**Background**

A university robotics club plays in a middle-size robot soccer league and needs a new team of field players. Each one plays on its own: it finds the ball on an indoor carpet, takes it, carries it and shoots.

**Goals**

- Drive in any direction without turning first, at 3 m/s, and pull away at 2 m/s².
- Stop a pass that arrives at 3 m/s, and keep the ball while reversing and turning.
- Kick the ball away at 6 m/s or more, 30 times in a half, and be ready again within 10 s.
- See the held ball, and the floor all round out to the horizon, at the same time.
- Play a 15-minute half on one charge. Batteries change without tools.

**Constraints**

- League size: 500 x 500 mm on the floor and 800 mm high, except during the kick itself. A held ball may sit at most 73 mm inside the outline.
- Ball: size 5, 220 mm, 0.43 kg.
- Mass up to 35 kg. Two people lift it over the barrier.
- Mostly black outside.
- It carries the club's 14 inch laptop, 330 x 238 x 28 mm and 1.8 kg, which runs on its own battery.
- The supply is 24 V.
- One hand-operated stop disables driving and kicking. Anything above 60 V is shut in, and falls below 60 V within 30 s of a stop.
- Six robots a year.
- Materials and bought parts should stay near 5,000 euros a robot, without the laptop.
- The maker is a university sheet-metal and machine shop. There is no money for moulds or dies, and the deburring tumbler takes pieces up to 300 mm long.

---

**What the game asks in numbers**

I set the design mass at 26.2 kg, but adding up the pieces gives an estimate of 29 kg, so loads use 29 kg. That is 95 N on each of three wheels. A ball at 6 m/s carries 0.5 x 0.43 x 6² = 7.7 J. A pass at 3 m/s brings 1.9 J.

**Moving any way**

1. *Three omni wheels, 120 degrees apart.* Four would need suspension to stay on the floor, and a fourth gearmotor works against the price. Three stand firm on any floor and leave the front open for the ball. They sit at 60, 180 and 300 degrees, 195 mm from the centre.

2. *Drive.* Sideways is the worst direction: the three rims together push with 1.5 times the hardest-loaded one. So 2 m/s² needs 29 x 2 / 1.5 = 39 N at the rim, or 2.0 N m at 51.3 mm radius. A brushed 24 V, 150 W motor with a 12:1 planetary head gives 1.7 N m at 6 A and 4.3 N m at 15 A. At 630 rpm the rim runs at 3.4 m/s.

3. *Bearings.* The wheel overhangs, so its hub runs in two 6805 bearings in a milled block. With the weight on the outer row of rollers, 42 mm from the inner bearing, the outer one carries 95 x 42 / 7 = 570 N, well inside its static rating of about 2.6 kN. The gearhead's keyed shaft slides in the hub and carries torque only.

4. *Rollers.* Each wheel has two rows of twelve brass rollers, each with two O-rings as its tyre. The rows are staggered by 15 degrees, so one row bridges the other's gaps.

**A hull inside the 500 mm square**

5. *A triangle with cut corners.* A round hull needs rolled skirts. Flat faces need three bends in each half, which suits the shop and the price. Base plate (6 mm) and shelf (5 mm) are 6061, joined by the bearing blocks and by arches outside the wheels. Uprights and two front cheeks carry a folded 5052 deck at 372 mm. A 10 mm foam bumper goes round the skirt.

**Taking and keeping the ball**

6. *Two driven ball wheels on sprung arms.* A passive fork loses the ball in reverse. Both axles lie across the robot, so the wheels roll the ball straight back. Contact lies 18.4 mm from the wheel's axis and 81 mm from the ball's, so 1,500 rpm keeps up with a ball rolling at 3.9 m/s. Holding takes an estimated 0.06 to 0.075 N m; the motor is rated at 0.1. A printed cover on each arm keeps fingers off the wheel's top and back. It moves with the arm, 1.5 mm from the tyre.

7. *Rubber buffers behind the arms.* The springs take about 0.4 J of a pass. The rest, squeezed into 8 mm, puts about 200 N on each buffer, which stands directly behind the arm's head so that this push doesn't bend the arm backward.

**Kicking from above the motors**

8. *Solenoid, not air.* A 350 N cylinder at 6 bar with 80 mm stroke uses 0.33 litre of free air a kick. A one-litre bottle falling from 10 to 6 bar gives twelve kicks, not thirty. A coil at 350 N over 80 mm does 28 J of work. Its store is 4,700 uF at 380 V, 340 J, which a 60 W charger fills in 6 s.

9. *A hanging lever.* With the plunger at ball height (110 mm), its axis would lie within the shelf, which spans 107 to 112 mm and ties the drives together. The coil and its mounts would cut an opening 80 mm wide and 142 mm long through the middle. So the coil lies on the shelf at 152 mm, and a 7075 lever pivoted at 275 mm brings the blow down to the ball. The toe is 227 mm below the pivot and the plunger 123 mm, a speed gain of 1.8.

10. *Stopping the parts.* Rubber buffers stop the plunger at both ends, and a rubber sleeve on a 12 mm rod stops the lever at 40 degrees. The coil mounts are slit, so that they aren't shorted turns.

**Seeing all round**

11. *One camera under a mirror.* Several cameras mean several images to join. A hyperbolic mirror, 70 mm across, gives one viewpoint, and its rim looks 4 degrees over the horizon. Three posts carry it; they stand edge-on to the view, 5 mm thick.

**Power, wiring and the stop**

12. *Two 12 V 7 Ah lead blocks in series.* Lithium would save mass that the limit doesn't need saved, and costs more. The blocks stand between the motors, each on a tray under a hook and loop strap.

13. *Boards.* Each wheel has its own drive board, limited to 15 A. The stop button opens the relays and, independently, blocks the bridges' upper switches and the kicker. With the current merely cut, the robot would roll on, so the lower switches then short the motors, still limited to 15 A. They work on 4,700 uF on each board: from 22 down to 12 V that gives 0.5 x 0.0047 x (22² - 12²) = 0.8 J, enough for 2 s at the 0.3 W that the board may draw then. Braking from 3 m/s at 2 m/s² takes 1.5 s. The 380 V parts sit under a clear guard, a printed cap and a clear tube round the coil.

14. *Cables.* Motor and encoder leads rise through grommets in the shelf. Most long runs lie in tie mounts under the deck and on the cheeks. Battery leads cross the kicker in P-clips. Supply headers have two ways and motor headers four, so the leads can't be swapped.

**Making six a year without tooling**

- Laser-cut plate: base, shelf, arches, uprights, arms, lever, side plates, mirror posts, platform and top plate. Threads are tapped in a jig. Long pieces that a hand meets get their edges broken by 0.3 mm on the router (not in the model yet), because the tumbler stops at 300 mm.
- Laser-cut and folded sheet: skirts, deck, cheeks, trays and brackets. Inside bend radii are 2 mm on 2 mm sheet and 4 on 3; the 3 mm skirts get 7.
- Milled: motor brackets, bearing blocks, wheel cores and coil mounts.
- Turned: hubs, rollers, plunger, striker, bobbin, mirror, rods and ball wheel tyres.
- Printed in nylon powder: horns, ball wheel covers, spring seats and terminal cap.
- Sawn: slot-profile columns and the coil's tube.
- Cut or formed from stock: foam bumpers, rubber buffers, the polycarbonate guard, rod handles and coiled springs.
- Bought: gearmotors, bearings, bushes, pins, O-rings, batteries, capacitor, camera, lens, sensors, switches and screws.

**Assembly and service**

1. Put each hub through its block, press its bearings on from the inside, add the gearmotors, and screw drives, battery trays and arches to the base.
2. Build the kicker on the shelf, lower the shelf, then add cheeks and drive boards.
3. Bring the wheels up through the base onto their hubs. Later a wheel comes off by four screws, reached through holes in skirt and bumper.
4. Fit horns with arms, uprights, skirts, bumpers and laptop tray.
5. Build the tower on the deck and lower it as one unit.
6. Lay the cables, fit guard, batteries and laptop, and test the stop before charging the kicker.

**Check against the brief**

- Footprint: met. 490 mm wide; 491 long with the ball held, 498 with the arms at their front stop. The last 2 mm must cover foam, folds and printed stops, so each robot must be measured and its bumper trimmed to suit.
- Height: met, 793 of 800 mm over the mirror's bolt.
- Ball inside the outline: met, 64 of 73 mm when held. A hard ball that presses the arms into their buffers goes up to 27 mm farther back, and then sits 67 mm behind the ball wheels and the horns. Horns 20 mm longer would guide the ball better, but make that 87 mm.
- Mass: met at the 29 kg estimate, against 35, though that is 11% over the design mass. Two handles serve for lifting. In the middle of their faces, the line between them would pass 68 mm from the robot's axis, and it would hang tilted. So they stand off the middle, 45 mm toward the rear corner and 112 mm toward the right one, and the line passes 3 mm from the axis. The centre of mass, from the pieces' masses, lies an estimated 5 mm from the axis. The board panel still hangs by one handle's screws. Each hand lifts 14.5 kg by a 7 mm rod with 22.5 mm of room for fingers, so thicker, taller handles must be tried.
- Speed: 3.4 m/s unloaded in the slowest direction, and 3.1 at 22 V; under load to be tested. Below 3, the 12:1 gearheads must change.
- Acceleration: the motors have the torque, 2.0 of 4.3 N m. It needs a grip of 39/95 = 0.41, to be tested on carpet.
- Pass at 3 m/s: to be tested. With the buffers fully squeezed, the ball can touch the lever's toe, 27 mm behind it at rest. If it does, the buffers must be stiffer.
- Holding the ball: to be tested.
- Kick: an estimated 7 m/s, to be tested. Recharge met by calculation, 6 of 10 s. Thirty kicks put at most 30 x 340 J = 10 kJ into 1.9 kg of copper, which warms it by 14 K.
- View: met by geometry for the held ball and for the floor beyond about 0.6 m from the axis, apart from the posts' thin shadows. Nearer than that, the platform's corners hide some of the floor. Can the club accept that? Its answer is open; a no means moving columns and platform corners inward. Range to be tested.
- 15 minutes: to be tested. 7 Ah is 28 A on paper, and lead gives clearly less at that rate. The mean current must be measured, and the blocks enlarged if they fall short.
- Battery change: met, without tools, but one battery comes out only after the laptop.
- Laptop and 24 V: met, with 332 mm inside the tray for 330, and 2 x 12 V.
- Black: not shown as a whole. Skirts, bumpers, deck and cheeks are black; shelf, platform, top plate, side uprights, board carriers and laptop tray stay bare metal colour, the laptop is silver-grey, and the main board and drive boards are green. The bare pieces must be anodised black, and laptop and boards covered.
- Stop and high voltage: one button cuts driving and kicking, to be tested before play. The 380 V parts are shut in. The board should reach 60 V in 20 s, to be tested. If it fails, there is a second way down, met by calculation: a relay on the kicker board, under the guard, drops out at every stop and puts 2.2 kohm across the capacitor. From 410 V, where the charger trips at the latest, and with 20% more capacitance than the label says, that takes 2,200 x 0.00564 x ln(410/60) = 24 s, under the 30. The resistor must take 0.5 x 0.00564 x 410² = 474 J, and the relay's two break contacts, in series, must open 410 / 2,200 = 0.19 A at 410 V. With the capacitor's cable off, only the 47 kohm bleeder works and takes up to 8.5 minutes, not 30 s. A lamp shows the charge, but the miss stays open: the relay and its resistor must move to the capacitor's own terminals.
- Price: not costed; the parts must be priced against the 5,000 euros before release. Three wheels, lead batteries and flat folded faces serve it.
- Known weak spots: the ball wheels stay open toward the ball, the robot has no mechanical brake, and the plunger spring's fatigue margin is only an estimated 1.23, so it needs a life test, and more turns if it fails. At a stop the drive boards short the motors, on charge that lasts about 2 s, and the run-out has to be tested.

The boards are drawn bare, so the discharge relay, its resistor and the charge for braking stand in the model only as notes. The robot can't be released before discharge and run-out have been tested.

design.py (build123d, millimetres) builds the pieces and their assembly, and ends with product, the parts list, where each made piece names the folder of its shop programs. Its other words: bodies: what moves as one, the first standing still; joins: how the copies of a body hold; joints: a tree, each at 0 in the pose drawn; stops: copies that meet at the end of a range; followers: pushed along until they touch; rolls: how it runs on the floor; springs: their two ends; cables: drawn only; order: each copy with the way it comes from, and how far; show: about six seconds of the product at work; along: threaded on before the wire is fixed; yearly: how many are made in a year; spec: the ratings, loads, sizes and flows of such a product; drives: what moves each axis. Part 1 of 4:

FILE: design.py
"""Middle-size soccer robot: three omni wheels, solenoid kicker, two ball wheels and a mirror camera."""
import math

from build123d import *


# The robot's own frame has X toward the ball, Y to its left and Z up. In a corner's frame X points outward.
HEADING = 210
CORNERS = {"left": 60, "rear": 180, "right": 300}
FRONT, BOARD_SIDE, LAPTOP_SIDE = 0, 120, 240
HANDS = {"left": 1, "right": -1}

# Metric coarse threads
PITCH = {3: 0.5, 4: 0.7, 5: 0.8, 8: 1.25, 12: 1.75}
CORE = {3: 2.5, 4: 3.3, 5: 4.2, 8: 6.8, 12: 10.2}
CLEAR = {3: 3.4, 4: 4.5, 5: 5.5, 8: 9, 12: 13}
SUNK_HEAD = {4: 9, 5: 11.2}
CLINCH_HOLE, STANDOFF_HOLE = {4: 5.4, 5: 6.4}, {3: 4.2, 4: 7.1}
DRILL_POINT = 118
LEAD_IN = 0.5
EDGE_BREAK = 0.3  # on the cut edges of the long plates that a hand meets
BEND_R = {2: 2, 3: 4, 8: 12}  # inside radius by sheet thickness

# Hull
HULL_CORNER, HULL_SIDE, HULL_PLAY = 234, 170, 0.5
SKIRT_ROOM = 1.2  # between the plates' edges and the folded skirt, which seats on the uprights alone
BASE_Z, BASE_T = 12, 6
SHELF_Z, SHELF_T = 107, 5
BASE_TOP, SHELF_TOP = BASE_Z + BASE_T, SHELF_Z + SHELF_T
MOUTH_X = 150
HORN_PLAN = [(MOUTH_X, 76), (196, 78), (223, 101), (200, 136)]  # it ends no farther forward than ball wheels that are pressed back
HORN_NOSE_R, HORN_TOP, HORN_BROW, HORN_NOSE_Z = 10, 62, 204, 26
HORN_SCREWS = [(162, 124), (209, 104)]
WHEEL_WELL = (44, 106, 10)  # length, width and corner radius: a wheel that is slid off its hub drops through
MOTOR_VENT, FRONT_VENT, BATTERY_VENT, COIL_VENT = (92, 96, 44), (95, 70, 84), (60, 96), (84, 60)  # windows in base plate and shelf
LEVER_NOTCH, BALL_NOTCH = (131.5, 32), (262, 112)  # start and width; centre and radius
SKIRT_T, SKIRT_R, SKIRT_END, SKIRT_SCREW_Z, SKIRT_KEY_HOLE = 3, 7, 142, 36, 6
SKIRT_H, BUMPER_T = SHELF_TOP - BASE_Z, 10
SKIRT_Z = BASE_Z + SKIRT_H / 2
UPRIGHT_W, UPRIGHT_T, UPRIGHT_AT, UPRIGHT_EYE = 20, 6, 46, 354
UPRIGHT_SCREW_Z = (44, 80)
DECK_TOP, DECK_T, DECK_CORNER, DECK_SIDE = 372, 3, HULL_CORNER - UPRIGHT_T, 165
DECK_BACK = 88  # the deck ends here on the laptop's side, and leaves it an open bay
DECK_FLANGES = {60: 30, 120: 30, 180: 30, 240: 30, 300: 30, 0: 55}  # depth by bearing
UPRIGHTS = {"front": [(60, -1), (300, 1)], "side": [(60, 1), (180, -1)], "short": [(180, 1), (300, -1)]}  # corner and its side
HANDLE_AT, HANDLE_SPAN, HANDLE_H, HANDLE_D, HANDLE_R, HANDLE_TAP = 136, 100, 26, 7, 10.5, 8
HANDLES = {BOARD_SIDE: 45, FRONT: -112}  # offset to the left by bearing: the centre of mass lies between them
CHEEK_T, CHEEK_Y, CHEEK_TOP, CHEEK_FOOT, CHEEK_SCREW_Z = 3, (100, 160), 345, 30, 331
CHEEK_X = DECK_SIDE - DECK_T
CHEEK_MID = sum(CHEEK_Y) / 2
CHEEK_FOOT_SCREWS = [(143, 112), (143, 148)]

# Omni wheel, along its axle from the mid-plane
WHEEL_R, WHEEL_AT = 51.3, 195
CORE_D, CORE_T, WHEEL_PLATE_T = 94, 20, 2
ROLLERS, ROLLER_AT, ROLLER_D, ROLLER_L, ROLLER_BORE = 12, 42.85, 14, 11.5, 3.06
ROLLER_ROOT, ORING_CORD, ORING_AT = 9, 3.9, 2.45  # an 8 x 4 ring of 90 Shore A, stretched by an eighth and sunk by two thirds; the load flattens it 0.8
PIN_D, PIN_L, PIN_GROOVE = 3, 18, 3.05
POCKET_W, POCKET_AT, POCKET_DEPTH, POCKET_R = 12.4, 34, 10.4, 2.2
ROW_TURN = 360 / ROLLERS / 4  # each row stands this far to its side of the wheel screws
WHEEL_SCREWS, WHEEL_SCREW_AT, WHEEL_HOLE_AT, WHEEL_HOLE_D, PLATE_SCREW_AT, PLATE_TAP = 4, 17, 20, 16, 28.5, 7
WHEEL_FACE = CORE_T / 2 + WHEEL_PLATE_T
PILOT_L, PILOT_OUT, WHEEL_SLIDE = 20, 4, 5.5  # a dowel in the core centres the wheel in the hub's bore

# Wheel drive: a 42 mm planetary head with 28 pilot, 4 x M4 on 35, shaft 12 and DIN 6885 key 4. The hub runs in two bearings of
# its own; the motor bracket is centred in their seat, and the keyed shaft slides in the hub, so it carries torque only
GEAR_FACE, GEAR_D, GEAR_L, GEAR_PILOT, GEAR_SCREW_AT = 149, 42, 55.5, 28, 17.5
MOTOR_D, MOTOR_L, ENCODER_D, ENCODER_L = 40, 71, 32, 11.5
SHAFT_D, SHAFT_L, KEY_W, KEY_L, KEY_AT, KEY_PRESS, KEYWAY_TO = 12, 29.5, 4, 20, 16, 0.03, 7.8
KEY_SEAT = SHAFT_D / 2 - 2.5
BRACKET, BRACKET_T, BRACKET_WALL, BRACKET_SINK, BRACKET_SPIGOT, BRACKET_SCREW_AT, BRACKET_TAP = (62, 48, 6), 6, 3, 8, (36.98, 2.9), (26, 14), 10
BLOCK_W, BLOCK_T, BLOCK_LIP, BLOCK_BORE, BLOCK_HOLE_AT, BLOCK_HOLE_D = 70, 20, 3, 34, (11.5, 38), 20
BLOCK_AT = GEAR_FACE + BRACKET_T
BEARING_BORE, BEARING_D, BEARING_W, BEARING_SEAT, JOURNAL = 25, 37, 7, 37.01, 25.01  # 6805, sliding in an H7 seat and pressed on a k5 journal
BEARING_AT = BLOCK_AT + BLOCK_T - BLOCK_LIP - 2 * BEARING_W
HUB_BORE, HUB_NOSE, HUB_FLANGE_D, HUB_FLANGE_T, HUB_SHOULDER_D = 12.03, -41, 46, 6, 28
CIRCLIP_GROOVE, CIRCLIP_T = (23.9, 1.3), 1.2  # DIN 471, 25 x 1.2
ARCH_W, ARCH_T, ARCH_WINDOW, ARCH_FOOT_AT = 122, 10, (72, 68, 12), 55
ARCH_AT = DECK_CORNER - ARCH_T
FOOT_SCREW_AT, FOOT_TAP = 28, 13
DOWEL_AT, DOWEL_D, DOWEL_L, DOWEL_PRESS, DOWEL_DEPTH = 17, 6, 16, 0.03, 11  # pulled from below
DOWEL_SLOT = 7  # one dowel places a block; the other only clocks it, in a slot along the line of both
BLOCK_SCREWS, DOWELS = [[(BLOCK_AT + BLOCK_T / 2, s * at) for s in (-1, 1)] for at in (FOOT_SCREW_AT, DOWEL_AT)]
ARCH_SCREWS, ARCH_FEET = [[(ARCH_AT + ARCH_T / 2, s * at) for s in (-1, 1)] for at in (FOOT_SCREW_AT, ARCH_FOOT_AT)]

# Cable ways
GROMMET_AT, MOUTH_GROMMET_AT, GROMMET_HOLE = (145, -40), (136, 88), 16
CLIP_T, CLIP_W, BATTERY_CLIP_D, BATTERY_CLIP_Y, CLIP_TAP, COIL_CLIP_D, COIL_CLIP_Z = 1.2, 10, 9.5, 14, 9, 6.5, 230  # P-clips
TIE_BASE, TIE_BORE, TIE_H = (19, 19, 3), 12, 10  # tie mounts
DECK_TIES = [(100, 122, 0), (44, 46, -80), (100, -62, -55), (-88, -28, -30), (5, -81, -30)]  # place and heading
CHEEK_TIE_Y, CHEEK_TIE_Z, CARRIER_TIE = 122, (300, 170), (14, 250)

# Kicker
KICK_Z, STROKE = 152, 80
MOUNT_W, MOUNT_T, MOUNT_CHAMFER, MOUNT_BORE, MOUNT_SLIT, MOUNT_X, MOUNT_SIDE_Z = 80, 12, 2, 34, 4, (-12, 118), (140, 180)
BOBBIN_BORE, BOBBIN_TUBE, BOBBIN_FLANGE_D, BOBBIN_FLANGE_T, BOBBIN_PLAY, SPIGOT_L, COIL_D = 25, 30, 71.6, 4, 0.06, 4, 66
BOBBIN_X = MOUNT_X[0] + MOUNT_T - SPIGOT_L
BOBBIN_L = MOUNT_X[1] + SPIGOT_L - BOBBIN_X
COIL_START = SPIGOT_L + BOBBIN_FLANGE_T
COIL_L = BOBBIN_L - 2 * COIL_START
COIL_COVER, COIL_LEAD_X, COIL_LEAD_TURN, COIL_LEAD_HOLE, COIL_FUSE = (76, 72, 117), 64, 55, 7, (12, 14, 2.5)  # the fuse's length, angle and height
COIL_COVER_X = BOBBIN_X + (BOBBIN_L - COIL_COVER[2]) / 2
ROD_D, PLUNGER_L, PLUNGER_STUD, PLUNGER_TAP = 24.6, 151, 21, 32
STRIKER_STUD, PLUNGER_TOMMY, STRIKER_TOMMY = 28, (8, 10), (5, 20)  # cross holes for a bar: diameter, and distance from the end
STUD_RELIEF = (9.6, 4)  # diameter and width behind the M12 thread of each stud
BUFFER_D, BUFFER_BORE, BUFFER_T, WASHER_T = 50, 33, 25, 5  # 80 Shore A: a kick without a ball squeezes it 9 mm, with 4.8 kN
PLUNGER_X = MOUNT_X[0] - BUFFER_T - STROKE
TAIL_STOP_X = PLUNGER_X - WASHER_T - BUFFER_T
TAIL_STOP_W, TAIL_STOP_T, TAIL_STOP_FOOT, TAIL_STOP_H = 52, 8, 52, 66  # the plunger comes back with 2 kN
TAIL_STOP_SCREWS = [(TAIL_STOP_X + 33, s * 17) for s in (-1, 1)]
PIVOT_X, PIVOT_Z, LEVER_SHAFT_D = 176, 275, 8
LEVER_T, LEVER_BOSS, LEVER_BORE, LEVER_BACK, LEVER_TAIL, LEVER_TAIL_H, LEVER_SWING = 20, (15, 7), 16, 42, 72, 16, 40
LEVER_LEG = [(x - LEVER_BACK, z) for x, z in ((0, -90), (0, -190), (8, -230), (32, -238), (38, -227), (17, -190), (16, -165))]  # the ball comes in 27 before it meets the toe
LEVER_HOOK, LEVER_TAP, LEVER_ROOT_R, LEVER_EDGE_R = (-16, -62), 12, 6, 4
STRIKER_L = PIVOT_X - LEVER_BACK - PLUNGER_X - PLUNGER_L
LEVER_HUB_D, LEVER_HUB_L, LEVER_HUB_PRESS = 19, MOUNT_W - 0.8, 0.06
BUSH_D, BUSH_L, BUSH_PLAY, BUSH_PRESS = 10, 10, 0.05, 0.04
SIDE_PLATE_T, SIDE_PLATE_BORE, TIE_D, TIE_TAP, SPRING_TIE_X = 6, 8.05, 8, 12, 88
STOP_ROD_D, STOP_ROD_REACH, SLEEVE_D, SLEEVE_BORE, SLEEVE_L = 12, 62, 30, 11.5, 25  # the lever strikes it with 2.4 kN
SIDE_PLATE_PLAN = [(114, 130), (134, 130), (134, 200), (190, 268), (184, 292), (166, 290), (104, 264), (-16, 190), (-16, 170), (4, 170), (84, 202), (114, 196)]
HANGER_T, HANGER_Y, HANGER_W, HANGER_TAP, HANGER_Z, HANGER_SCREW_Z = 8, 142, 22, 11, (235, 315), (254, 302)
CAPACITOR_AT, CAPACITOR_D, CAPACITOR_H, CAPACITOR_POLES, POLE_H, INSULATOR_T, INSULATOR_HOLE = (60, 88), 77, 130, 32, 6, 1.5, 16
CAPACITOR_TOP = SHELF_TOP + INSULATOR_T + CAPACITOR_H
CAP_H, CAP_T, CAP_SKIRT, CAP_PLAY, LAMP_AT, LAMP_D, LAMP_L, LUG_T = 34, 2.5, 12, 0.3, (0, -24), 10, 22, 0.8

# Springs: outside, wire, fitted length
PLUNGER_SPRING = (28.8, 1.7, BOBBIN_X - PLUNGER_X)
LEVER_SPRING, LEVER_SPRING_Y = (10, 1, PIVOT_X + LEVER_HOOK[0] - 2 - SPRING_TIE_X - TIE_D / 2), 19
HOOK_GROOVE = (6.4, 1.5)  # diameter and width, for the lever spring's hook
ARM_SPRING = (14, 0.9, 46)

# Ball wheels. Axles and arm pins lie across the robot, so both wheels roll the ball straight back; their tyres are spherical.
BALL_D, BALL_X = 220, 290
TOE, CONTACT, TYRE_D, TYRE_SIDES, TYRE_BORE, TYRE_STRETCH = 52, 31, 50, (-7, 22), 20, 1
BALL_WHEEL_S = (BALL_D + TYRE_D) / 2 * math.cos(math.radians(CONTACT))
BALL_WHEEL_X, BALL_WHEEL_Y = BALL_X - BALL_WHEEL_S * math.cos(math.radians(TOE)), BALL_WHEEL_S * math.sin(math.radians(TOE))
BALL_WHEEL_Z = BALL_D / 2 + (BALL_D + TYRE_D) / 2 * math.sin(math.radians(CONTACT))
TYRE_W = TYRE_SIDES[1] - TYRE_SIDES[0]
HOOD_BORE, HOOD_T, HOOD_W, HOOD_CUT, HOOD_NECK = 53, 2, 30, 6, 16  # the ball wheel's cover; its back is cut away beside the arm's buffer
HOOD_WEB, HOOD_WEB_D, HOOD_EYE, HOOD_SINK, HOOD_FLOOR = 2.5, 34, 12, 6.2, 1
ARM_X, ARM_Y, ARM_Z, ARM_T, ARM_W, ARM_BOSS = 188, 106, 36, 8, 20, 18
ARM_FORWARD, ARM_GIVE, ARM_PLAY, ARM_PIN_D, ARM_PIN_L = 3, 3, 0.3, 8, 32  # degrees to the front stop, and into the buffer
ARM_BUFFER, ARM_BUFFER_AT = (15, 20), (108, 182)
ARM_SPRING_Z, SEAT_D, SEAT_T = 213, 15, 4
ARM_SEAT_X = CHEEK_X + SEAT_T + ARM_SPRING[2]
PROBE, PROBE_Z, MAGNET, MAGNET_AT, MAGNET_HOLE = (6, 28), 55, (4, 3), 17, 4.1  # a Hall probe reads each arm's angle
BALL_GEAR_D, BALL_GEAR_W, BALL_MOTOR_D, BALL_MOTOR_L, BALL_MOTOR_PILOT, BALL_MOTOR_SCREW_AT = 34, 30, 28, 80, 16, 12
BALL_SHAFT_D, BALL_SHAFT_L, BALL_SHAFT_FLAT, SET_SCREW_W = 8, 30, 3.5, 2
SENSOR_X, SENSOR_Y, SENSOR_Z, SENSOR_BRACKET = 152, -62, 134, (30, 26, 36)  # M12 x 1 barrel
SENSOR_SCREWS = [(132, SENSOR_Y + s * 6.5) for s in (-1, 1)]

# Tower
COLUMN_W, COLUMN_AT, COLUMN_OFF, COLUMN_TAP = 20, 102, -9, 14  # 20 x 40 slot profile, slot 6
SLOT_MOUTH, SLOT_LIP, SLOT_W, SLOT_DEPTH = 6, 1.8, 11, 6.1
COLUMN_CORES = [(COLUMN_AT + s * COLUMN_W / 2, COLUMN_OFF) for s in (-1, 1)]
PLATFORM_TOP, PLATFORM_T, PLATFORM_CORNER, PLATFORM_SIDE = 596, 3, 122, 70
COLUMN_L = PLATFORM_TOP - PLATFORM_T - DECK_TOP
POST_T, POST_IN, POST_OUT, POST_HEAD, POST_HEAD_H, POST_TAP, POST_SCREW_Z = 5, 124, 152, 80, 16, 9, (400, 565)
POST_OFF = COLUMN_OFF + COLUMN_W / 2
TOP_Z, TOP_T, TOP_CORNER, TOP_SIDE = 786, 3, 159, 117
TOP_SCREWS = [(u, POST_OFF + POST_T / 2) for u in (88, 106)]
TOP_TAPE, TOP_TAPES = (56, 18, 2), [(82, 0, 90), (-12, 60, 168), (-3, -77, 184)]
COLUMN_TAPE, COLUMN_TAPE_Z = (20, 150, 2), 478
MIRROR_D, MIRROR_H, MIRROR_A, MIRROR_B, MIRROR_TAP = 70, 34, 20, 25, 15  # a hyperboloid, whose rim looks 4 degrees over the horizon
CAMERA, CAMERA_Z, CAMERA_SCREW_Z, LENS_D, LENS_H = (32, 44, 62), 612, (626, 654), 30, 31
CAMERA_BRACKET_T, CAMERA_BRACKET_FOOT, CAMERA_BRACKET_H = 3, 30, 70
CAMERA_FOOT_SCREWS = [(36, s * 12) for s in (-1, 1)]

# Supply, boards and laptop
BATTERY, BATTERY_AT, BATTERY_PLAY, BATTERY_TAB, BOOT = (65, 151, 94), {BOARD_SIDE: 112, LAPTOP_SIDE: 108}, 0.75, (22, 62), (10, 6, 20)  # 12 V 7 Ah block
BATTERY_RISE, BATTERY_POST_AT, BATTERY_LIP = 25, (20, 60), (14, 44)  # it stands this far out of the shelf, for the hand
BATTERY_Z = BASE_TOP + BATTERY_RISE
STRAP_W, STRAP_T, STRAP_LAP = 25, 1.2, 40  # hook and loop
FUSE, FUSE_AT, FUSE_POLES, FUSE_SCREW_AT, FUSE_EAR_T = (22, 46, 22), (58, 16), 30, 29, 3
THIN, THICK, BOARD_T, BOARD_R, BOARD_HOLE, STANDOFF_L = 2, 3, 1.6, 2, 3.2, 10
CARRIER_AT, CARRIER_W, CARRIER_FOOT, CARRIER_TOP = 181, 76, 23, 298
DRIVE_BOARD, DRIVE_BOARD_Z = (70, 150), 145
DRIVE_BOARD_HOLES = [(s * 30, y) for y in (48, 130) for s in (-1, 1)]
DRIVE_PLUGS = {"motor": (-13, 48), "supply": (13, 48), "encoder": (-14, 130), "bus": (14, 130)}
PANEL_AT, PANEL_W, PANEL_FOOT, PANEL_BOTTOM, PANEL_GROMMET_Z = 114, 240, 34, 226, 350
PANEL_GROMMETS = {"left": -106, "right": -76, "rear": 106}
MAIN_BOARD, MAIN_BOARD_Z = (200, 110), 228
MAIN_BOARD_HOLES = [(s * x, y) for x, y in ((95, 6), (95, 60), (95, 104), (14, 6), (36, 84)) for s in (-1, 1)]
MAIN_PLUGS = {"battery": (0, 16), "left supply": (-84, 24), "rear supply": (84, 24), "right supply": (84, 44), "left bus": (-84, 48), "rear bus": (78, 64), "right bus": (56, 64),
              "left ball": (-52, 88), "right ball": (-20, 88), "left arm": (-52, 102), "right arm": (-26, 102), "kicker": (-80, 76), "switch": (-80, 102), "sensor": (-10, 102),
              "stop": (76, 103), "usb": (99, 84)}
KICKER_BOARD, KICKER_BOARD_AT = (116, 120), (30, 350)  # it hangs on the panel's inner side, out of reach of balls and robots
KICKER_BOARD_HOLES = [(s * 53, y) for y in (6, 60, 114) for s in (-1, 1)]
KICKER_PLUGS = {"capacitor": (-39, 22), "coil": (-39, 42), "main": (-44, 94)}  # angled headers
GUARD_GAP, GUARD_WALL, GUARD_MARGIN, GUARD_PLUG_ROOM, GUARD_SLOT, PLUG_H = 30, 40, 4, 20, 8, 7  # it covers the plugs too
GUARD_POSTS = KICKER_BOARD_HOLES[:2] + KICKER_BOARD_HOLES[-2:]
POWER_PITCH, PEG_AT, ANGLED_PEG_AT, PEG_D, BATTERY_PITCH = 5.7, (3.18, 6.17), 10.05, 3, 7.2  # Mega-Fit headers and an XT60 plug
MOTOR_PEG_AT = (PEG_AT[0], 8.02)  # a motor's Mega-Fit header has four ways and a supply's two, so that their leads can't be swapped
LAPTOP, LAPTOP_PLUG_Z = (28, 330, 238), (230, 260)
TRAY_IN, TRAY_OUT, TRAY_LIP, TRAY_TALL, TRAY_WINDOW, TRAY_SCREWS = 144, 172, 20, 170, 180, [(126, s * 109) for s in (-1, 1)]  # inside the skirt's line
LAPTOP_AT = TRAY_OUT - THIN - LAPTOP[0] / 2
REST_AT, REST_FOOT, REST_W, LAPTOP_PAD, LAPTOP_PAD_Z = 138, 18, 32, (20, 60, 6), 245  # the foam is squeezed by a third
SWITCH_AT, SWITCH_HOLE = 198, (22, 30)
STOP_AT, STOP_HOLE = (116, -50), 22.3  # level with the deck, behind the tower; IEC 60947 panel hole
STOP_BRACKET, STOP_SCREW_AT, STOP_SCREW_Z = (48, 30, 56), 20, 353

BOTTOM = (Align.CENTER, Align.CENTER, Align.MIN)
TOP = (Align.CENTER, Align.CENTER, Align.MAX)


# ---------------------------------------------------------------- places

def turned(point, angle):
    c, s = math.cos(math.radians(angle)), math.sin(math.radians(angle))
    return point[0] * c - point[1] * s, point[0] * s + point[1] * c


def at_corners(points):
    return [turned(p, a) for a in CORNERS.values() for p in points]


def both_hands(points):
    return [(x, hand * y) for hand in HANDS.values() for x, y in points]


def spot(point, way):
    """A place whose Z points along way."""
    return Location(Plane(origin=point, z_dir=way))


def facing(bearing, distance, along=0, z=0):
    """An upright place: Z points outward on that bearing, Y up."""
    return Rot(0, 0, bearing) * Location(Plane((distance, along, z), x_dir=(0, 1, 0), z_dir=(1, 0, 0)))


def axle(bearing, distance=WHEEL_AT):
    return facing(bearing, distance, 0, WHEEL_R)


def sideways(x, y, z):
    """A place for side views: X forward, Y up, Z to the robot's right."""
    return Location(Plane((x, y, z), x_dir=(1, 0, 0), z_dir=(0, -1, 0)))


def on_plunger(x):
    return facing(FRONT, x, 0, KICK_Z)


def on_pin(hand):
    """The place of a ball wheel's arm."""
    return sideways(ARM_X, hand * ARM_Y, ARM_Z)


def on_axle(hand, y):
    """A place on a ball wheel's axle: Z points inward, X down the arm."""
    return Location(Plane((BALL_WHEEL_X, hand * y, BALL_WHEEL_Z), x_dir=(-ARM_HEAD[0], 0, -ARM_HEAD[1]), z_dir=(0, -hand, 0)))


def clip_reach(bore):
    """From the middle of a P-clip's loop to its screw."""
    return (bore + CLIP_W) / 2 + CLIP_T


def hexagon(corner, side):
    """The points of a triangle with cut corners, from the distances of its faces."""
    half = (side - corner / 2) / math.sin(math.radians(60))
    return at_corners([(corner, -half), (corner, half)])


UP, DOWN, OVER = (0, 0, 1), (0, 0, -1), Rot(180, 0, 0)
STOP_ROD_AT, TIE_AT = (PIVOT_X - STOP_ROD_REACH, PIVOT_Z - (LEVER_TAIL_H + SLEEVE_D) / 2), (SPRING_TIE_X, PIVOT_Z + LEVER_HOOK[1])
SIDE_PLATE_SCREWS = [(MOUNT_X[0] + MOUNT_T / 2, MOUNT_SIDE_Z[1])] + [(MOUNT_X[1] + MOUNT_T / 2, z) for z in MOUNT_SIDE_Z] + [STOP_ROD_AT]
MOUNT_SCREWS = both_hands([(x + MOUNT_T / 2, FOOT_SCREW_AT) for x in MOUNT_X])
BATTERY_POSTS = both_hands([(s * BATTERY_POST_AT[0], BATTERY_POST_AT[1]) for s in (-1, 1)])
BATTERY_SCREWS = [turned((at + x, y), a) for a, at in BATTERY_AT.items() for x, y in BATTERY_POSTS]
FUSE_SCREWS = both_hands([turned((FUSE_AT[0], s * FUSE_SCREW_AT - FUSE_AT[1]), BOARD_SIDE) for s in (-1, 1)])
SHELF_THREADS = FUSE_SCREWS + both_hands(CHEEK_FOOT_SCREWS) + SENSOR_SCREWS + [turned(p, LAPTOP_SIDE) for p in TRAY_SCREWS]
SHELF_GROMMETS = at_corners([GROMMET_AT]) + both_hands([MOUTH_GROMMET_AT])
STOP_SCREWS = [STOP_AT[1] + s * STOP_SCREW_AT for s in (-1, 1)]
COIL_CLIP_SCREW = (COIL_LEAD_X + clip_reach(COIL_CLIP_D), COIL_CLIP_Z)
POLES = [(s * CAPACITOR_POLES / 2, 0) for s in (-1, 1)]
BRACKET_SCREWS = both_hands([(s * BRACKET_SCREW_AT[0], BRACKET_SCREW_AT[1]) for s in (-1, 1)])
BLOCK_HOLES = [(s * BLOCK_HOLE_AT[0], BLOCK_HOLE_AT[1]) for s in (-1, 1)]
HANDLE_SCREWS = [turned((HANDLE_AT, offset + s * HANDLE_SPAN / 2), a) for a, offset in HANDLES.items() for s in (-1, 1)]
GEAR_SCREWS = [turned((GEAR_SCREW_AT, 0), 45 + 90 * k) for k in range(4)]
BALL_MOTOR_SCREWS = [turned((BALL_MOTOR_SCREW_AT, 0), 45 + 90 * k) for k in range(4)]
HUB_SCREWS = [turned((WHEEL_SCREW_AT, 0), 360 * k / WHEEL_SCREWS) for k in range(WHEEL_SCREWS)]
WHEEL_HOLES = [turned((WHEEL_HOLE_AT, 0), 360 * (k + 0.5) / WHEEL_SCREWS) for k in range(WHEEL_SCREWS)]
PLATE_SCREWS = [turned((PLATE_SCREW_AT, 0), 3 * ROW_TURN + 360 * k / WHEEL_SCREWS) for k in range(WHEEL_SCREWS)]
PANEL_STANDOFFS = [(x, MAIN_BOARD_Z + y) for x, y in MAIN_BOARD_HOLES] + [(KICKER_BOARD_AT[0] + x, KICKER_BOARD_AT[1] - y) for x, y in KICKER_BOARD_HOLES]
ARM_HEAD = (BALL_WHEEL_X - ARM_X, BALL_WHEEL_Z - ARM_Z)
ARM_LEAN = math.degrees(math.atan2(*ARM_HEAD))
ARM_SWING = (-ARM_FORWARD, round(ARM_LEAN - math.degrees(math.asin((CHEEK_X + ARM_BUFFER[1] + ARM_BOSS - ARM_X) / math.hypot(*ARM_HEAD))), 2))
ARM_SCREWS = [(ARM_HEAD[0] + x, ARM_HEAD[1] + y) for x, y in (turned(p, -ARM_LEAN) for p in BALL_MOTOR_SCREWS)]
MAGNET_PLACE = Rot(0, 0, -ARM_LEAN) * spot((-ARM_W / 2, MAGNET_AT, 0), (-1, 0, 0))
DECK_EYES = UPRIGHTS["front"] + UPRIGHTS["side"]
ROWS, ROW_Z = (OVER, Pos()), CORE_T / 2 - PIN_D / 2  # the inner and the outer row of a wheel


# ---------------------------------------------------------------- features

def round_corners(radius, *points):
    """Rounds the open sketch at these points."""
    fillet([vertices().sort_by_distance((*p, 0))[0] for p in points], radius)


def half_section(*points):
    """A sketch of radius and height, to be revolved about Z."""
    with BuildSketch(Plane.XZ) as section:
        Polygon(*points, align=None)
    return section.sketch


def hole_tool(*steps, point=False, mouth=0):
    """A stepped hole down from z = 0: steps of diameter and depth, a countersink of diameter mouth, and the drill's point."""
    first, last = steps[0][0] / 2, steps[-1]
    outline = [(0, 0), (mouth / 2, 0), (first, first - mouth / 2)] if mouth else [(0, 0), (first, 0)]
    for k, (d, depth) in enumerate(steps):
        outline += [(d / 2, -steps[k - 1][1])] * bool(k) + [(d / 2, -depth)]
    tip = last[0] / 2 / math.tan(math.radians(DRILL_POINT / 2)) * point
    with BuildPart() as tool:
        revolve(half_section(*outline, (0, -last[1] - tip)), Axis.Z)
    return tool.part


def cut_at(places, tool):
    with Locations(*places):
        add(tool, mode=Mode.SUBTRACT)


def bore(places, d, depth):
    cut_at(places, hole_tool((d, depth)))


def tap(places, d, depth):
    """Blind threads; the drill goes three pitches deeper."""
    cut_at(places, hole_tool((d, depth), (CORE[d], depth + 3 * PITCH[d]), point=True))


def countersink(places, d, depth):
    cut_at(places, hole_tool((CLEAR[d], depth), mouth=SUNK_HEAD[d]))


def on_top(points, z):
    return [Pos(*p, z) for p in points]


def from_below(points, z=0):
    return [Pos(*p, z) * OVER for p in points]


def sketch_holes(points, d):
    with Locations(*points):
        Circle(d / 2, mode=Mode.SUBTRACT)


def bent_strip(points, t, r, plane=Plane.XY):
    """The section of a folded sheet that lies to the left of the line through points."""
    line = [Vector(*p) for p in points]
    left = [(b - a).normalized().rotate(Axis.Z, 90) for a, b in zip(line, line[1:])]
    other = [p + (m + n) * (t / (1 + m.dot(n))) for p, m, n in zip(line, [left[0], *left], [*left, left[-1]])]
    with BuildSketch(plane) as section:
        Polygon(*line, *other[::-1], align=None)
        for k in range(1, len(line) - 1):
            inside, outside = (other[k], line[k]) if left[k - 1].cross(left[k]).Z > 0 else (line[k], other[k])
            round_corners(r, (inside.X, inside.Y))
            round_corners(r + t, (outside.X, outside.Y))
    return section.sketch


def angle_piece(foot, height, width, t):
    """A folded angle with its heel on the Y axis: the foot runs to -X, the leg up."""
    with BuildPart() as angle:
        extrude(bent_strip([(-foot, 0), (0, 0), (0, height)], t, BEND_R[t], Plane.XZ), width / 2, both=True)
        fillet(angle.faces().sort_by(Axis.Z)[-1].edges().filter_by(Axis.X), 3)
        fillet(angle.faces().sort_by(Axis.X)[0].edges().filter_by(Axis.Z), 3)
    return angle.part


def flange(depth, width, t):
    """A bend and its leg, to stand on a flat's edge at x = 0: the leg's outside is at the bend's outer radius."""
    reach = BEND_R[t] + t
    with BuildPart() as leg:
        extrude(bent_strip([(-t, 0), (reach, 0), (reach, depth)], t, BEND_R[t], Plane.XZ), width / 2, both=True)
        fillet(leg.faces().sort_by(Axis.Z)[-1].edges().filter_by(Axis.X), 3)
    return leg.part


def tube(outside, inside, length):
    with BuildPart() as ring:
        Cylinder(outside / 2, length, align=BOTTOM)
        Hole(inside / 2)
    return ring.part


# ---------------------------------------------------------------- hull

def plate_outline():
    """What base plate and shelf share: the hull, with a tongue between each pair of uprights."""
    with BuildSketch() as outline:
        Polygon(*hexagon(DECK_CORNER, HULL_SIDE - SKIRT_ROOM), align=None)
        with PolarLocations(DECK_CORNER, 3, CORNERS["left"]):
            Rectangle(2 * (UPRIGHT_T - SKIRT_ROOM), 2 * (UPRIGHT_AT - HULL_PLAY) - UPRIGHT_W)
    return outline.sketch


def make_base_plate():
    with BuildPart() as plate:
        with BuildSketch():
            add(plate_outline())
            with Locations((MOUTH_X, 0)):
                Rectangle(HULL_SIDE, 2 * HORN_PLAN[-1][1], align=(Align.MIN, Align.CENTER), mode=Mode.SUBTRACT)
            for hand in HANDS.values():
                Polygon(*[(x, hand * y) for x, y in [*HORN_PLAN, (MOUTH_X, HORN_PLAN[-1][1])][::hand]], align=None)
            round_corners(HORN_NOSE_R, *both_hands([HORN_PLAN[0], HORN_PLAN[2]]))
            with PolarLocations(BLOCK_AT + BLOCK_T, 3, CORNERS["left"]):
                RectangleRounded(*WHEEL_WELL, align=(Align.MIN, Align.CENTER), mode=Mode.SUBTRACT)
            with PolarLocations(MOTOR_VENT[0], 3, CORNERS["left"]):
                RectangleRounded(*MOTOR_VENT[1:], 12, mode=Mode.SUBTRACT)
            with Locations((FRONT_VENT[0], 0)):
                RectangleRounded(*FRONT_VENT[1:], 12, mode=Mode.SUBTRACT)
            with Locations(*[Rot(0, 0, a) * Pos(at, 0) for a, at in BATTERY_AT.items()]):
                RectangleRounded(*BATTERY_VENT, 12, mode=Mode.SUBTRACT)
            sketch_holes(at_corners(DOWELS), DOWEL_D - DOWEL_PRESS)
            sketch_holes(at_corners(ARCH_FEET), CLEAR[5])
        extrude(amount=BASE_T)
        countersink(from_below(at_corners(BLOCK_SCREWS)), 5, BASE_T)
        countersink(from_below(both_hands(HORN_SCREWS) + BATTERY_SCREWS), 4, BASE_T)
    return plate.part


def make_shelf():
    with BuildPart() as plate:
        with BuildSketch():
            add(plate_outline())
            with Locations((HULL_SIDE, 0)):
                RectangleRounded(2 * (HULL_SIDE - LEVER_NOTCH[0]), LEVER_NOTCH[1], 4, mode=Mode.SUBTRACT)
            sketch_holes([(BALL_NOTCH[0], 0)], 2 * BALL_NOTCH[1])
            with Locations(*[Rot(0, 0, a) * Pos(at, 0) for a, at in BATTERY_AT.items()]):
                RectangleRounded(BATTERY[0] + 2 * BATTERY_PLAY, BATTERY[1] + 2 * BATTERY_PLAY, 3, mode=Mode.SUBTRACT)
                RectangleRounded(BATTERY[0] + 8, STRAP_W + 5, 2, mode=Mode.SUBTRACT)
            with Locations((BOBBIN_X + BOBBIN_L / 2, 0)):
                RectangleRounded(*COIL_VENT, 12, mode=Mode.SUBTRACT)
            sketch_holes(at_corners(BLOCK_SCREWS + ARCH_SCREWS) + MOUNT_SCREWS, CLEAR[5])
            sketch_holes(SHELF_GROMMETS, GROMMET_HOLE)
            sketch_holes([CAPACITOR_AT], INSULATOR_HOLE)
            sketch_holes(TAIL_STOP_SCREWS, 5)
            sketch_holes(SHELF_THREADS, 4)
        extrude(amount=SHELF_T)
    return plate.part


def upright_bar(top, eye):
    with BuildPart() as bar:
        with BuildSketch():
            with Locations((0, BASE_Z)):
                Rectangle(UPRIGHT_W, top - BASE_Z, align=(Align.CENTER, Align.MIN))
            if eye:
                with Locations((0, top)):
                    Circle(UPRIGHT_W / 2)
                sketch_holes([(0, top)], CLEAR[5])
            sketch_holes([(0, SKIRT_Z + s * SKIRT_SCREW_Z) for s in (-1, 1)], 4)
        extrude(amount=UPRIGHT_T)
        countersink(on_top([(0, z) for z in UPRIGHT_SCREW_Z], UPRIGHT_T), 5, UPRIGHT_T)
    return bar.part


def make_upright():
    return upright_bar(UPRIGHT_EYE, eye=True)


def make_skirt_post():
    return upright_bar(SHELF_TOP, eye=False)


def hull_band(offset, t, r, hole, key_hole):
    """A strip from the rear corner round the left side to the mouth; turned over, it fits the right."""
    points = hexagon(HULL_CORNER + offset, HULL_SIDE + offset)
    line = [(-HULL_CORNER - offset, HULL_PLAY), points[2], points[1], points[0], (HULL_SIDE + offset, SKIRT_END)]
    key_at = math.sqrt(WHEEL_SCREW_AT ** 2 - (SKIRT_Z - WHEEL_R) ** 2)
    with BuildPart() as band:
        extrude(bent_strip(line, t, r), SKIRT_H / 2, both=True)
        bore([facing(CORNERS[c], HULL_CORNER + offset + t, s * UPRIGHT_AT, z) for c, s in (("left", -1), ("left", 1), ("rear", -1)) for z in (-SKIRT_SCREW_Z, SKIRT_SCREW_Z)], hole, t)
        bore([facing(CORNERS[c], HULL_CORNER + offset + t, -key_at) for c in ("left", "rear")], key_hole, t)  # a key reaches the wheel screws, one after the other
    return band.part


def make_skirt():
    return hull_band(0, SKIRT_T, SKIRT_R, CLEAR[4], SKIRT_KEY_HOLE)


def make_bumper():
    return hull_band(SKIRT_T, BUMPER_T, SKIRT_R + SKIRT_T, 10, 10)


def make_deck():
    reach = BEND_R[DECK_T] + DECK_T
    flat = hexagon(DECK_CORNER - reach, DECK_SIDE - reach)
    flat[3:5] = hexagon(DECK_CORNER - reach, DECK_BACK - reach)[3:5]
    with BuildPart() as deck:
        with BuildSketch():
            Polygon(*flat, align=None)
            sketch_holes(at_corners(COLUMN_CORES), CLEAR[5])
            sketch_holes(HANDLE_SCREWS, CLEAR[4])
            sketch_holes([(0, 0)], GROMMET_HOLE)
            with PolarLocations(SWITCH_AT, 1, CORNERS["left"]):
                Rectangle(*SWITCH_HOLE, mode=Mode.SUBTRACT)
        extrude(amount=-DECK_T)
        for (bearing, depth), a, b in zip(DECK_FLANGES.items(), flat, flat[1:] + flat[:1]):
            with Locations(Pos((a[0] + b[0]) / 2, (a[1] + b[1]) / 2) * Rot(0, 0, bearing) * OVER):
                add(flange(depth, math.dist(a, b) - DECK_T, DECK_T))
        bore([facing(a, DECK_CORNER, s * UPRIGHT_AT, UPRIGHT_EYE - DECK_TOP) for a, s in DECK_EYES], CLINCH_HOLE[5], DECK_T)
        bore([facing(FRONT, DECK_SIDE, hand * CHEEK_MID, CHEEK_SCREW_Z - DECK_TOP) for hand in HANDS.values()], CLEAR[4], DECK_T)
        bore([facing(LAPTOP_SIDE, DECK_BACK, y, STOP_SCREW_Z - DECK_TOP) for y in STOP_SCREWS], CLINCH_HOLE[4], DECK_T)
    return deck.part


def make_handle():
    half = HANDLE_SPAN / 2
    with BuildPart() as handle:
        with BuildLine(Plane.YZ) as path:
            FilletPolyline((-half, 0), (-half, HANDLE_H), (half, HANDLE_H), (half, 0), radius=HANDLE_R)
        with BuildSketch(Pos(0, -half, 0)):
            Circle(HANDLE_D / 2)
        sweep(path=path.line)
        tap(from_below([(0, -half), (0, half)]), 4, HANDLE_TAP)
    return handle.part


def front_cheek(hand):
    with BuildPart() as cheek:
        with Locations((CHEEK_X, hand * CHEEK_MID, 0)):
            add(angle_piece(CHEEK_FOOT, CHEEK_TOP - SHELF_TOP, CHEEK_Y[1] - CHEEK_Y[0], CHEEK_T))
        bore(on_top([(x, hand * y) for x, y in CHEEK_FOOT_SCREWS], CHEEK_T), CLEAR[4], CHEEK_T)
        bore([facing(FRONT, CHEEK_X, hand * (HANGER_Y + HANGER_T / 2), z - SHELF_TOP) for z in HANGER_SCREW_Z], CLEAR[4], CHEEK_T)
        bore([facing(FRONT, CHEEK_X, hand * ARM_Y, ARM_SPRING_Z - SHELF_TOP)], CLEAR[3], CHEEK_T)
        bore([facing(FRONT, CHEEK_X, hand * ARM_BUFFER_AT[0], ARM_BUFFER_AT[1] - SHELF_TOP)], CLEAR[4], CHEEK_T)
        bore([facing(FRONT, CHEEK_X, hand * CHEEK_MID, CHEEK_SCREW_Z - SHELF_TOP)], CLINCH_HOLE[4], CHEEK_T)
    return cheek.part


def make_left_cheek():
    return front_cheek(HANDS["left"])


def make_right_cheek():
    return front_cheek(HANDS["right"])


# ---------------------------------------------------------------- wheel drives

def drive_wall(width, t, foot_at):
    """A wall that stands between base plate and shelf, with its origin on the axle."""
    low, high = BASE_TOP - WHEEL_R, SHELF_Z - WHEEL_R
    with BuildPart() as wall:
        with BuildSketch(Pos(0, low, 0)):
            Rectangle(width, high - low, align=(Align.CENTER, Align.MIN))
            chamfer(vertices(), 1)
        extrude(amount=t)
        tap([spot((s * x, y, t / 2), (0, y, 0)) for s in (-1, 1) for x, y in ((foot_at, low), (FOOT_SCREW_AT, high))], 5, FOOT_TAP)
    return wall.part


def make_motor_bracket():
    """Its spigot centres the gearhead in the bearings' seat, and shuts their outer rings in."""
    spigot, high = BRACKET_SPIGOT
    top = BRACKET_T + high
    with BuildPart() as bracket:
        with BuildSketch():
            RectangleRounded(*BRACKET)
            sketch_holes(BRACKET_SCREWS, CLEAR[4])
        extrude(amount=BRACKET_T)
        Cylinder(spigot / 2, top, align=BOTTOM)
        bore([Pos(0, 0, top)], BLOCK_BORE, high)
        cut_at([OVER], hole_tool((GEAR_PILOT, top), mouth=GEAR_PILOT + 2 * LEAD_IN))
        cut_at(on_top(GEAR_SCREWS, top), hole_tool((BRACKET_SINK, top - BRACKET_WALL), (CLEAR[4], top)))
    return bracket.part


def make_bearing_block():
    with BuildPart() as block:
        add(drive_wall(BLOCK_W, BLOCK_T, FOOT_SCREW_AT))
        cut_at([OVER], hole_tool((BEARING_SEAT, BLOCK_T - BLOCK_LIP), (BLOCK_BORE, BLOCK_T), mouth=BEARING_SEAT + 2 * LEAD_IN))
        bore(from_below(BLOCK_HOLES), BLOCK_HOLE_D, BLOCK_T)
        tap(from_below(BRACKET_SCREWS), 4, BRACKET_TAP)
        foot = Plane((0, BASE_TOP - WHEEL_R, BLOCK_T / 2), x_dir=(1, 0, 0), z_dir=(0, -1, 0))
        cut_at([foot.location * Pos(-DOWEL_AT, 0)], hole_tool((DOWEL_D, DOWEL_DEPTH), point=True, mouth=DOWEL_D + 2 * LEAD_IN))
        with BuildSketch(foot):
            with Locations((DOWEL_AT, 0)):
                SlotOverall(DOWEL_SLOT, DOWEL_D)
        extrude(amount=-DOWEL_DEPTH, mode=Mode.SUBTRACT)
        chamfer(block.edges(Select.LAST).group_by(Axis.Y)[0], LEAD_IN)
    return block.part


def make_corner_arch():
    """It joins base plate and shelf outside the wheel, and carries the uprights."""
    wide, high, r = ARCH_WINDOW
    with BuildPart() as arch:
        add(drive_wall(ARCH_W, ARCH_T, ARCH_FOOT_AT))
        with BuildSketch(Pos(0, BASE_TOP - WHEEL_R, 0)):
            RectangleRounded(wide, 2 * high, r)
        extrude(amount=ARCH_T, mode=Mode.SUBTRACT)
        bore(on_top([(s * UPRIGHT_AT, z - WHEEL_R) for s in (-1, 1) for z in UPRIGHT_SCREW_Z], ARCH_T), 5, ARCH_T)
    return arch.part


def make_wheel_hub():
    c, back, seat, (root, groove) = LEAD_IN, -WHEEL_FACE - HUB_FLANGE_T, BEARING_AT - WHEEL_AT, CIRCLIP_GROOVE
    inside, journal, shoulder = HUB_BORE / 2, JOURNAL / 2, seat + 2 * BEARING_W
    with BuildPart() as hub:
        revolve(half_section(
            (inside, HUB_NOSE + c), (inside + c, HUB_NOSE), (journal - c, HUB_NOSE), (journal, HUB_NOSE + c), (journal, shoulder), (HUB_SHOULDER_D / 2, shoulder),
            (HUB_SHOULDER_D / 2, back), (HUB_FLANGE_D / 2, back), (HUB_FLANGE_D / 2, -WHEEL_FACE), (inside + c, -WHEEL_FACE), (inside, -WHEEL_FACE - c)), Axis.Z)
        cut_at([Pos(0, 0, seat - groove)], tube(JOURNAL + 2, root, groove))
        with BuildSketch(Plane.XY.offset(HUB_NOSE)):
            Rectangle(KEYWAY_TO, KEY_W, align=(Align.MIN, Align.CENTER))
        extrude(amount=-WHEEL_FACE - HUB_NOSE, mode=Mode.SUBTRACT)
        bore(on_top(HUB_SCREWS, -WHEEL_FACE), 4, HUB_FLANGE_T)
    return hub.part


def make_circlip():
    root = CIRCLIP_GROOVE[0]
    with BuildPart() as clip:
        add(tube(root + 4.8, root, CIRCLIP_T))
        Box(root, 2, CIRCLIP_T, align=(Align.MIN, Align.CENTER, Align.MIN), mode=Mode.SUBTRACT)
    return clip.part


def roller_pockets():
    with BuildSketch() as pockets:
        with PolarLocations(POCKET_AT, ROLLERS, ROW_TURN):
            RectangleRounded(CORE_D / 4, POCKET_W, POCKET_R, align=(Align.MIN, Align.CENTER))
    return pockets.sketch


def wheel_disc():
    with BuildSketch() as disc:
        Circle(CORE_D / 2)
        sketch_holes(HUB_SCREWS, CLEAR[4])
        sketch_holes(WHEEL_HOLES, WHEEL_HOLE_D)
    return disc.sketch


def make_wheel_core():
    seat = SHAFT_D - DOWEL_PRESS
    with BuildSketch() as grooves:
        with PolarLocations(ROLLER_AT, ROLLERS, ROW_TURN):
            SlotCenterToCenter(PIN_L, PIN_GROOVE, rotation=90)
    with BuildPart() as core:
        extrude(wheel_disc(), CORE_T / 2, both=True)
        cut_at([row * Pos(0, 0, CORE_T / 2) for row in ROWS], hole_tool((seat, CORE_T / 2), mouth=seat + 2 * LEAD_IN))
        tap([row * place for row in ROWS for place in on_top(PLATE_SCREWS, CORE_T / 2)], 3, PLATE_TAP)
        for face in (Pos(0, 0, CORE_T / 2), OVER * Pos(0, 0, CORE_T / 2)):
            extrude(face * roller_pockets(), -POCKET_DEPTH, mode=Mode.SUBTRACT)
            extrude(face * grooves.sketch, -PIN_GROOVE, mode=Mode.SUBTRACT)
    return core.part


def make_wheel_plate():
    with BuildPart() as plate:
        with BuildSketch():
            add(wheel_disc())
            add(roller_pockets(), mode=Mode.SUBTRACT)
            sketch_holes([(0, 0)], CLEAR[12])
            sketch_holes(PLATE_SCREWS, CLEAR[3])
        extrude(amount=WHEEL_PLATE_T)
    return plate.part


def make_roller():
    with BuildPart() as roller:
        Cylinder(ROLLER_D / 2, ROLLER_L)
        Hole(ROLLER_BORE / 2)
        cut_at([Pos(0, 0, s * ORING_AT - ORING_CORD / 2) for s in (-1, 1)], tube(ROLLER_D + 2, ROLLER_ROOT, ORING_CORD))
    return roller.part


def make_wheel_gearmotor():
    back = -GEAR_L - MOTOR_L
    with BuildPart() as case:
        revolve(half_section(
            (0, back), (MOTOR_D / 2 - 1, back), (MOTOR_D / 2, back + 1), (MOTOR_D / 2, -GEAR_L), (GEAR_D / 2, -GEAR_L), (GEAR_D / 2, -LEAD_IN), (GEAR_D / 2 - LEAD_IN, 0),
            (GEAR_PILOT / 2, 0), (GEAR_PILOT / 2, 1.5), (GEAR_PILOT / 2 - LEAD_IN, 2), (SHAFT_D / 2 + 0.05, 2), (SHAFT_D / 2 + 0.05, -20), (0, -20)), Axis.Z)
        bore(on_top(GEAR_SCREWS, 0), 4, 10)
        with Locations(*[(s * 5, MOTOR_D / 2, back + 5) for s in (-1, 1)]):
            Box(2.8, 10, 0.5)
    return case.part


def make_wheel_encoder():
    with BuildPart() as encoder:
        Cylinder(ENCODER_D / 2, ENCODER_L, align=TOP)
        with Locations((0, ENCODER_D / 2, 0)):
            Box(18, 10, ENCODER_L - 2, align=TOP)
    return encoder.part


def make_gearhead_shaft():
    with BuildPart() as shaft:
        revolve(half_section((0, -19.9), (SHAFT_D / 2, -19.9), (SHAFT_D / 2, 2.1), (8, 2.1), (8, 3), (SHAFT_D / 2, 3),
                             (SHAFT_D / 2, SHAFT_L - LEAD_IN), (SHAFT_D / 2 - LEAD_IN, SHAFT_L), (0, SHAFT_L)), Axis.Z)
        with Locations((KEY_SEAT, 0, KEY_AT)):
            add(make_key(KEY_W - KEY_PRESS), mode=Mode.SUBTRACT)
    return shaft.part


def make_key(width=KEY_W):
    with BuildPart() as key:
        with BuildSketch(Plane.YZ):
            SlotOverall(KEY_L, width, rotation=90)
        extrude(amount=KEY_W)
    return key.part


# ---------------------------------------------------------------- kicker

def make_coil_mount():
    half = MOUNT_W / 2
    with BuildPart() as mount:
        with BuildSketch():
            Rectangle(MOUNT_W, MOUNT_W)
            chamfer(vertices(), MOUNT_CHAMFER)
        extrude(amount=MOUNT_T)
        cut_at([Pos(0, 0, MOUNT_T)], hole_tool((MOUNT_BORE, MOUNT_T), mouth=MOUNT_BORE + 2 * LEAD_IN))
        Box(MOUNT_SLIT, half, MOUNT_T, align=(Align.CENTER, Align.MIN, Align.MIN), mode=Mode.SUBTRACT)  # keeps the mount from being a shorted turn
        tap([spot((s * FOOT_SCREW_AT, -half, MOUNT_T / 2), (0, -1, 0)) for s in (-1, 1)], 5, FOOT_TAP)
        tap([spot((s * half, z - KICK_Z, MOUNT_T / 2), (s, 0, 0)) for s in (-1, 1) for z in MOUNT_SIDE_Z], 5, FOOT_TAP)
        tap([spot((s * BATTERY_CLIP_Y, half, MOUNT_T / 2), (0, 1, 0)) for s in (-1, 1)], 4, CLIP_TAP)
    return mount.part


def make_bobbin():
    spigot = (MOUNT_BORE - BOBBIN_PLAY) / 2
    end = [(BOBBIN_BORE / 2, 0), (spigot, 0), (spigot, SPIGOT_L), (BOBBIN_FLANGE_D / 2, SPIGOT_L), (BOBBIN_FLANGE_D / 2, COIL_START), (BOBBIN_TUBE / 2, COIL_START)]
    with BuildPart() as bobbin:
        revolve(half_section(*end, *[(r, BOBBIN_L - z) for r, z in end[::-1]]), Axis.Z)
    return bobbin.part


def make_coil():
    return tube(COIL_D, BOBBIN_TUBE, COIL_L)


def make_coil_fuse():
    """It lies on the winding, in series with it, and opens before a stuck switch can soften the bobbin."""
    long, angle, high = COIL_FUSE
    with BuildPart() as fuse:
        revolve(half_section((COIL_D / 2, 0), (COIL_D / 2 + high, 0), (COIL_D / 2 + high, long), (COIL_D / 2, long)), Axis.Z, angle)
    return fuse.part

def make_coil_cover():
    """A clear tube on the bobbin's flanges shuts the live winding in."""
    outside, inside, _ = COIL_COVER
    with BuildPart() as cover:
        add(tube(*COIL_COVER))
        bore([spot((outside / 2, 0, COIL_LEAD_X - COIL_COVER_X), (1, 0, 0))], COIL_LEAD_HOLE, outside - inside)
    return cover.part


def make_plunger():
    r, c, (root, relief) = ROD_D / 2, LEAD_IN, STUD_RELIEF
    with BuildPart() as plunger:
        revolve(half_section((0, -PLUNGER_STUD), (4.8, -PLUNGER_STUD), (6, 1.2 - PLUNGER_STUD), (6, -relief), (root / 2, -relief), (root / 2, 0), (r - c, 0), (r, c),
                             (r, PLUNGER_L - c), (r - c, PLUNGER_L), (0, PLUNGER_L)), Axis.Z)
        tap([Pos(0, 0, PLUNGER_L)], 12, PLUNGER_TAP)
        bore([spot((r, 0, PLUNGER_TOMMY[1]), (1, 0, 0))], PLUNGER_TOMMY[0], ROD_D)
    return plunger.part


def make_striker():
    r, (root, relief) = ROD_D / 2, STUD_RELIEF
    with BuildPart() as striker:
        with BuildSketch(Plane.XZ):
            with BuildLine():
                Polyline((0, STRIKER_L), (0, -STRIKER_STUD), (4.8, -STRIKER_STUD), (6, 1.2 - STRIKER_STUD), (6, -relief), (root / 2, -relief), (root / 2, 0), (r, 0), (r, STRIKER_L - r))
                RadiusArc((r, STRIKER_L - r), (0, STRIKER_L), -r)
            make_face()
        revolve(axis=Axis.Z)
        bore([spot((r, 0, STRIKER_L - STRIKER_TOMMY[1]), (1, 0, 0))], STRIKER_TOMMY[0], ROD_D)
    return striker.part


def make_stop_washer():
    return tube(BUFFER_D, 12.4, WASHER_T)


def make_buffer():
    return tube(BUFFER_D, BUFFER_BORE, BUFFER_T)


def make_tail_stop():
    with BuildPart() as stop:
        with Locations(Pos(TAIL_STOP_X - TAIL_STOP_T, 0, 0) * Rot(0, 0, 180)):
            add(angle_piece(TAIL_STOP_FOOT, TAIL_STOP_H, TAIL_STOP_W, TAIL_STOP_T))
        bore(on_top(TAIL_STOP_SCREWS, TAIL_STOP_T), CLEAR[5], TAIL_STOP_T)
    return stop.part


def make_kick_lever():
    """The tail lies level on its stop at the end of the swing."""
    half = LEVER_TAIL_H / 2
    tail = [turned(p, -LEVER_SWING) for p in ((-LEVER_TAIL, half), (-LEVER_TAIL, -half), (-12, -half))]
    with BuildPart() as lever:
        with BuildSketch():
            Polygon(LEVER_BOSS, *tail, *LEVER_LEG, align=None)
            round_corners(14, LEVER_BOSS)
            round_corners(LEVER_EDGE_R, *tail[:2], *LEVER_LEG[2:5])
            round_corners(LEVER_ROOT_R, tail[2])
            round_corners(30, *LEVER_LEG[:2], *LEVER_LEG[5:])
            sketch_holes([(0, 0)], LEVER_BORE)
        extrude(amount=LEVER_T / 2, both=True)
        tap([Pos(*LEVER_HOOK, -LEVER_T / 2) * OVER], 4, LEVER_TAP)
    return lever.part


def make_lever_hub():
    """It takes the lever's load out to the side plates, so that the thin shaft is hardly bent."""
    end, face, seat, free, collar = LEVER_HUB_L / 2, LEVER_T / 2, (LEVER_BORE + LEVER_HUB_PRESS) / 2, LEVER_BORE / 2 - 0.3, LEVER_HUB_D / 2
    with BuildPart() as hub:
        revolve(half_section((0, -end), (free, -end), (free, -face - 2), (seat, -face), (seat, face), (collar, face), (collar, end), (0, end)), Axis.Z)
        cut_at([Pos(0, 0, end), Pos(0, 0, -end) * OVER], hole_tool((BUSH_D, end), mouth=BUSH_D + 2 * LEAD_IN))
    return hub.part


def make_side_plate():
    with BuildPart() as plate:
        with BuildSketch():
            Polygon(*SIDE_PLATE_PLAN, align=None)
            fillet(vertices(), 6)
            sketch_holes([(PIVOT_X, PIVOT_Z)], SIDE_PLATE_BORE)
            sketch_holes(SIDE_PLATE_SCREWS, CLEAR[5])
            sketch_holes([TIE_AT], CLEAR[4])
            sketch_holes([COIL_CLIP_SCREW], 4)
        extrude(amount=SIDE_PLATE_T / 2, both=True)
    return plate.part


def tapped_rod(d, length, screw=4):
    with BuildPart() as rod:
        Cylinder(d / 2, length)
        chamfer(rod.edges().filter_by(GeomType.CIRCLE), LEAD_IN)
        tap([Pos(0, 0, length / 2), Pos(0, 0, -length / 2) * OVER], screw, TIE_TAP)
    return rod.part


def make_tie_rod():
    with BuildPart() as rod:
        add(tapped_rod(TIE_D, MOUNT_W))
        cut_at([Pos(0, 0, s * LEVER_SPRING_Y - HOOK_GROOVE[1] / 2) for s in (-1, 1)], tube(TIE_D + 2, *HOOK_GROOVE))
    return rod.part


def make_stop_rod():
    return tapped_rod(STOP_ROD_D, MOUNT_W, 5)


def make_stop_sleeve():
    return tube(SLEEVE_D, SLEEVE_BORE, SLEEVE_L)


def make_lever_shaft():
    return tapped_rod(LEVER_SHAFT_D, 2 * HANGER_Y)


def make_shaft_hanger():
    low, high = HANGER_Z
    with BuildPart() as hanger:
        with BuildSketch():
            Polygon((CHEEK_X, low), (CHEEK_X + HANGER_W, low), (CHEEK_X + HANGER_W, high), (CHEEK_X, high), align=None)
            round_corners(10, (CHEEK_X, low), (CHEEK_X + HANGER_W, low))
            round_corners(3, (CHEEK_X + HANGER_W, high))
            sketch_holes([(PIVOT_X, PIVOT_Z)], CLEAR[4])
        extrude(amount=HANGER_T / 2, both=True)
        tap([spot((CHEEK_X, z, 0), (-1, 0, 0)) for z in HANGER_SCREW_Z], 4, HANGER_TAP)
    return hanger.part


def make_spring(outside, wire, length):
    return tube(outside, outside - 2 * wire, length)


def make_capacitor():
    with BuildPart() as capacitor:
        Cylinder(CAPACITOR_D / 2, CAPACITOR_H, align=BOTTOM)
        fillet(capacitor.edges().filter_by(GeomType.CIRCLE), 2)
        Cylinder(6, 16, align=TOP)
        with Locations(*on_top(POLES, CAPACITOR_H)):
            Cylinder(6.5, POLE_H, align=BOTTOM)
        bore(on_top(POLES, CAPACITOR_H + POLE_H), 5, 9)
    return capacitor.part


def make_insulator():
    """With the nylon cap nut, it keeps can and stud off the shelf."""
    neck, rim = INSULATOR_HOLE / 2 - 0.2, CAPACITOR_D / 2
    with BuildPart() as washer:
        revolve(half_section((6.1, 0.5 - SHELF_T), (neck, 0.5 - SHELF_T), (neck, 0), (rim, 0), (rim, INSULATOR_T), (6.1, INSULATOR_T)), Axis.Z)
    return washer.part
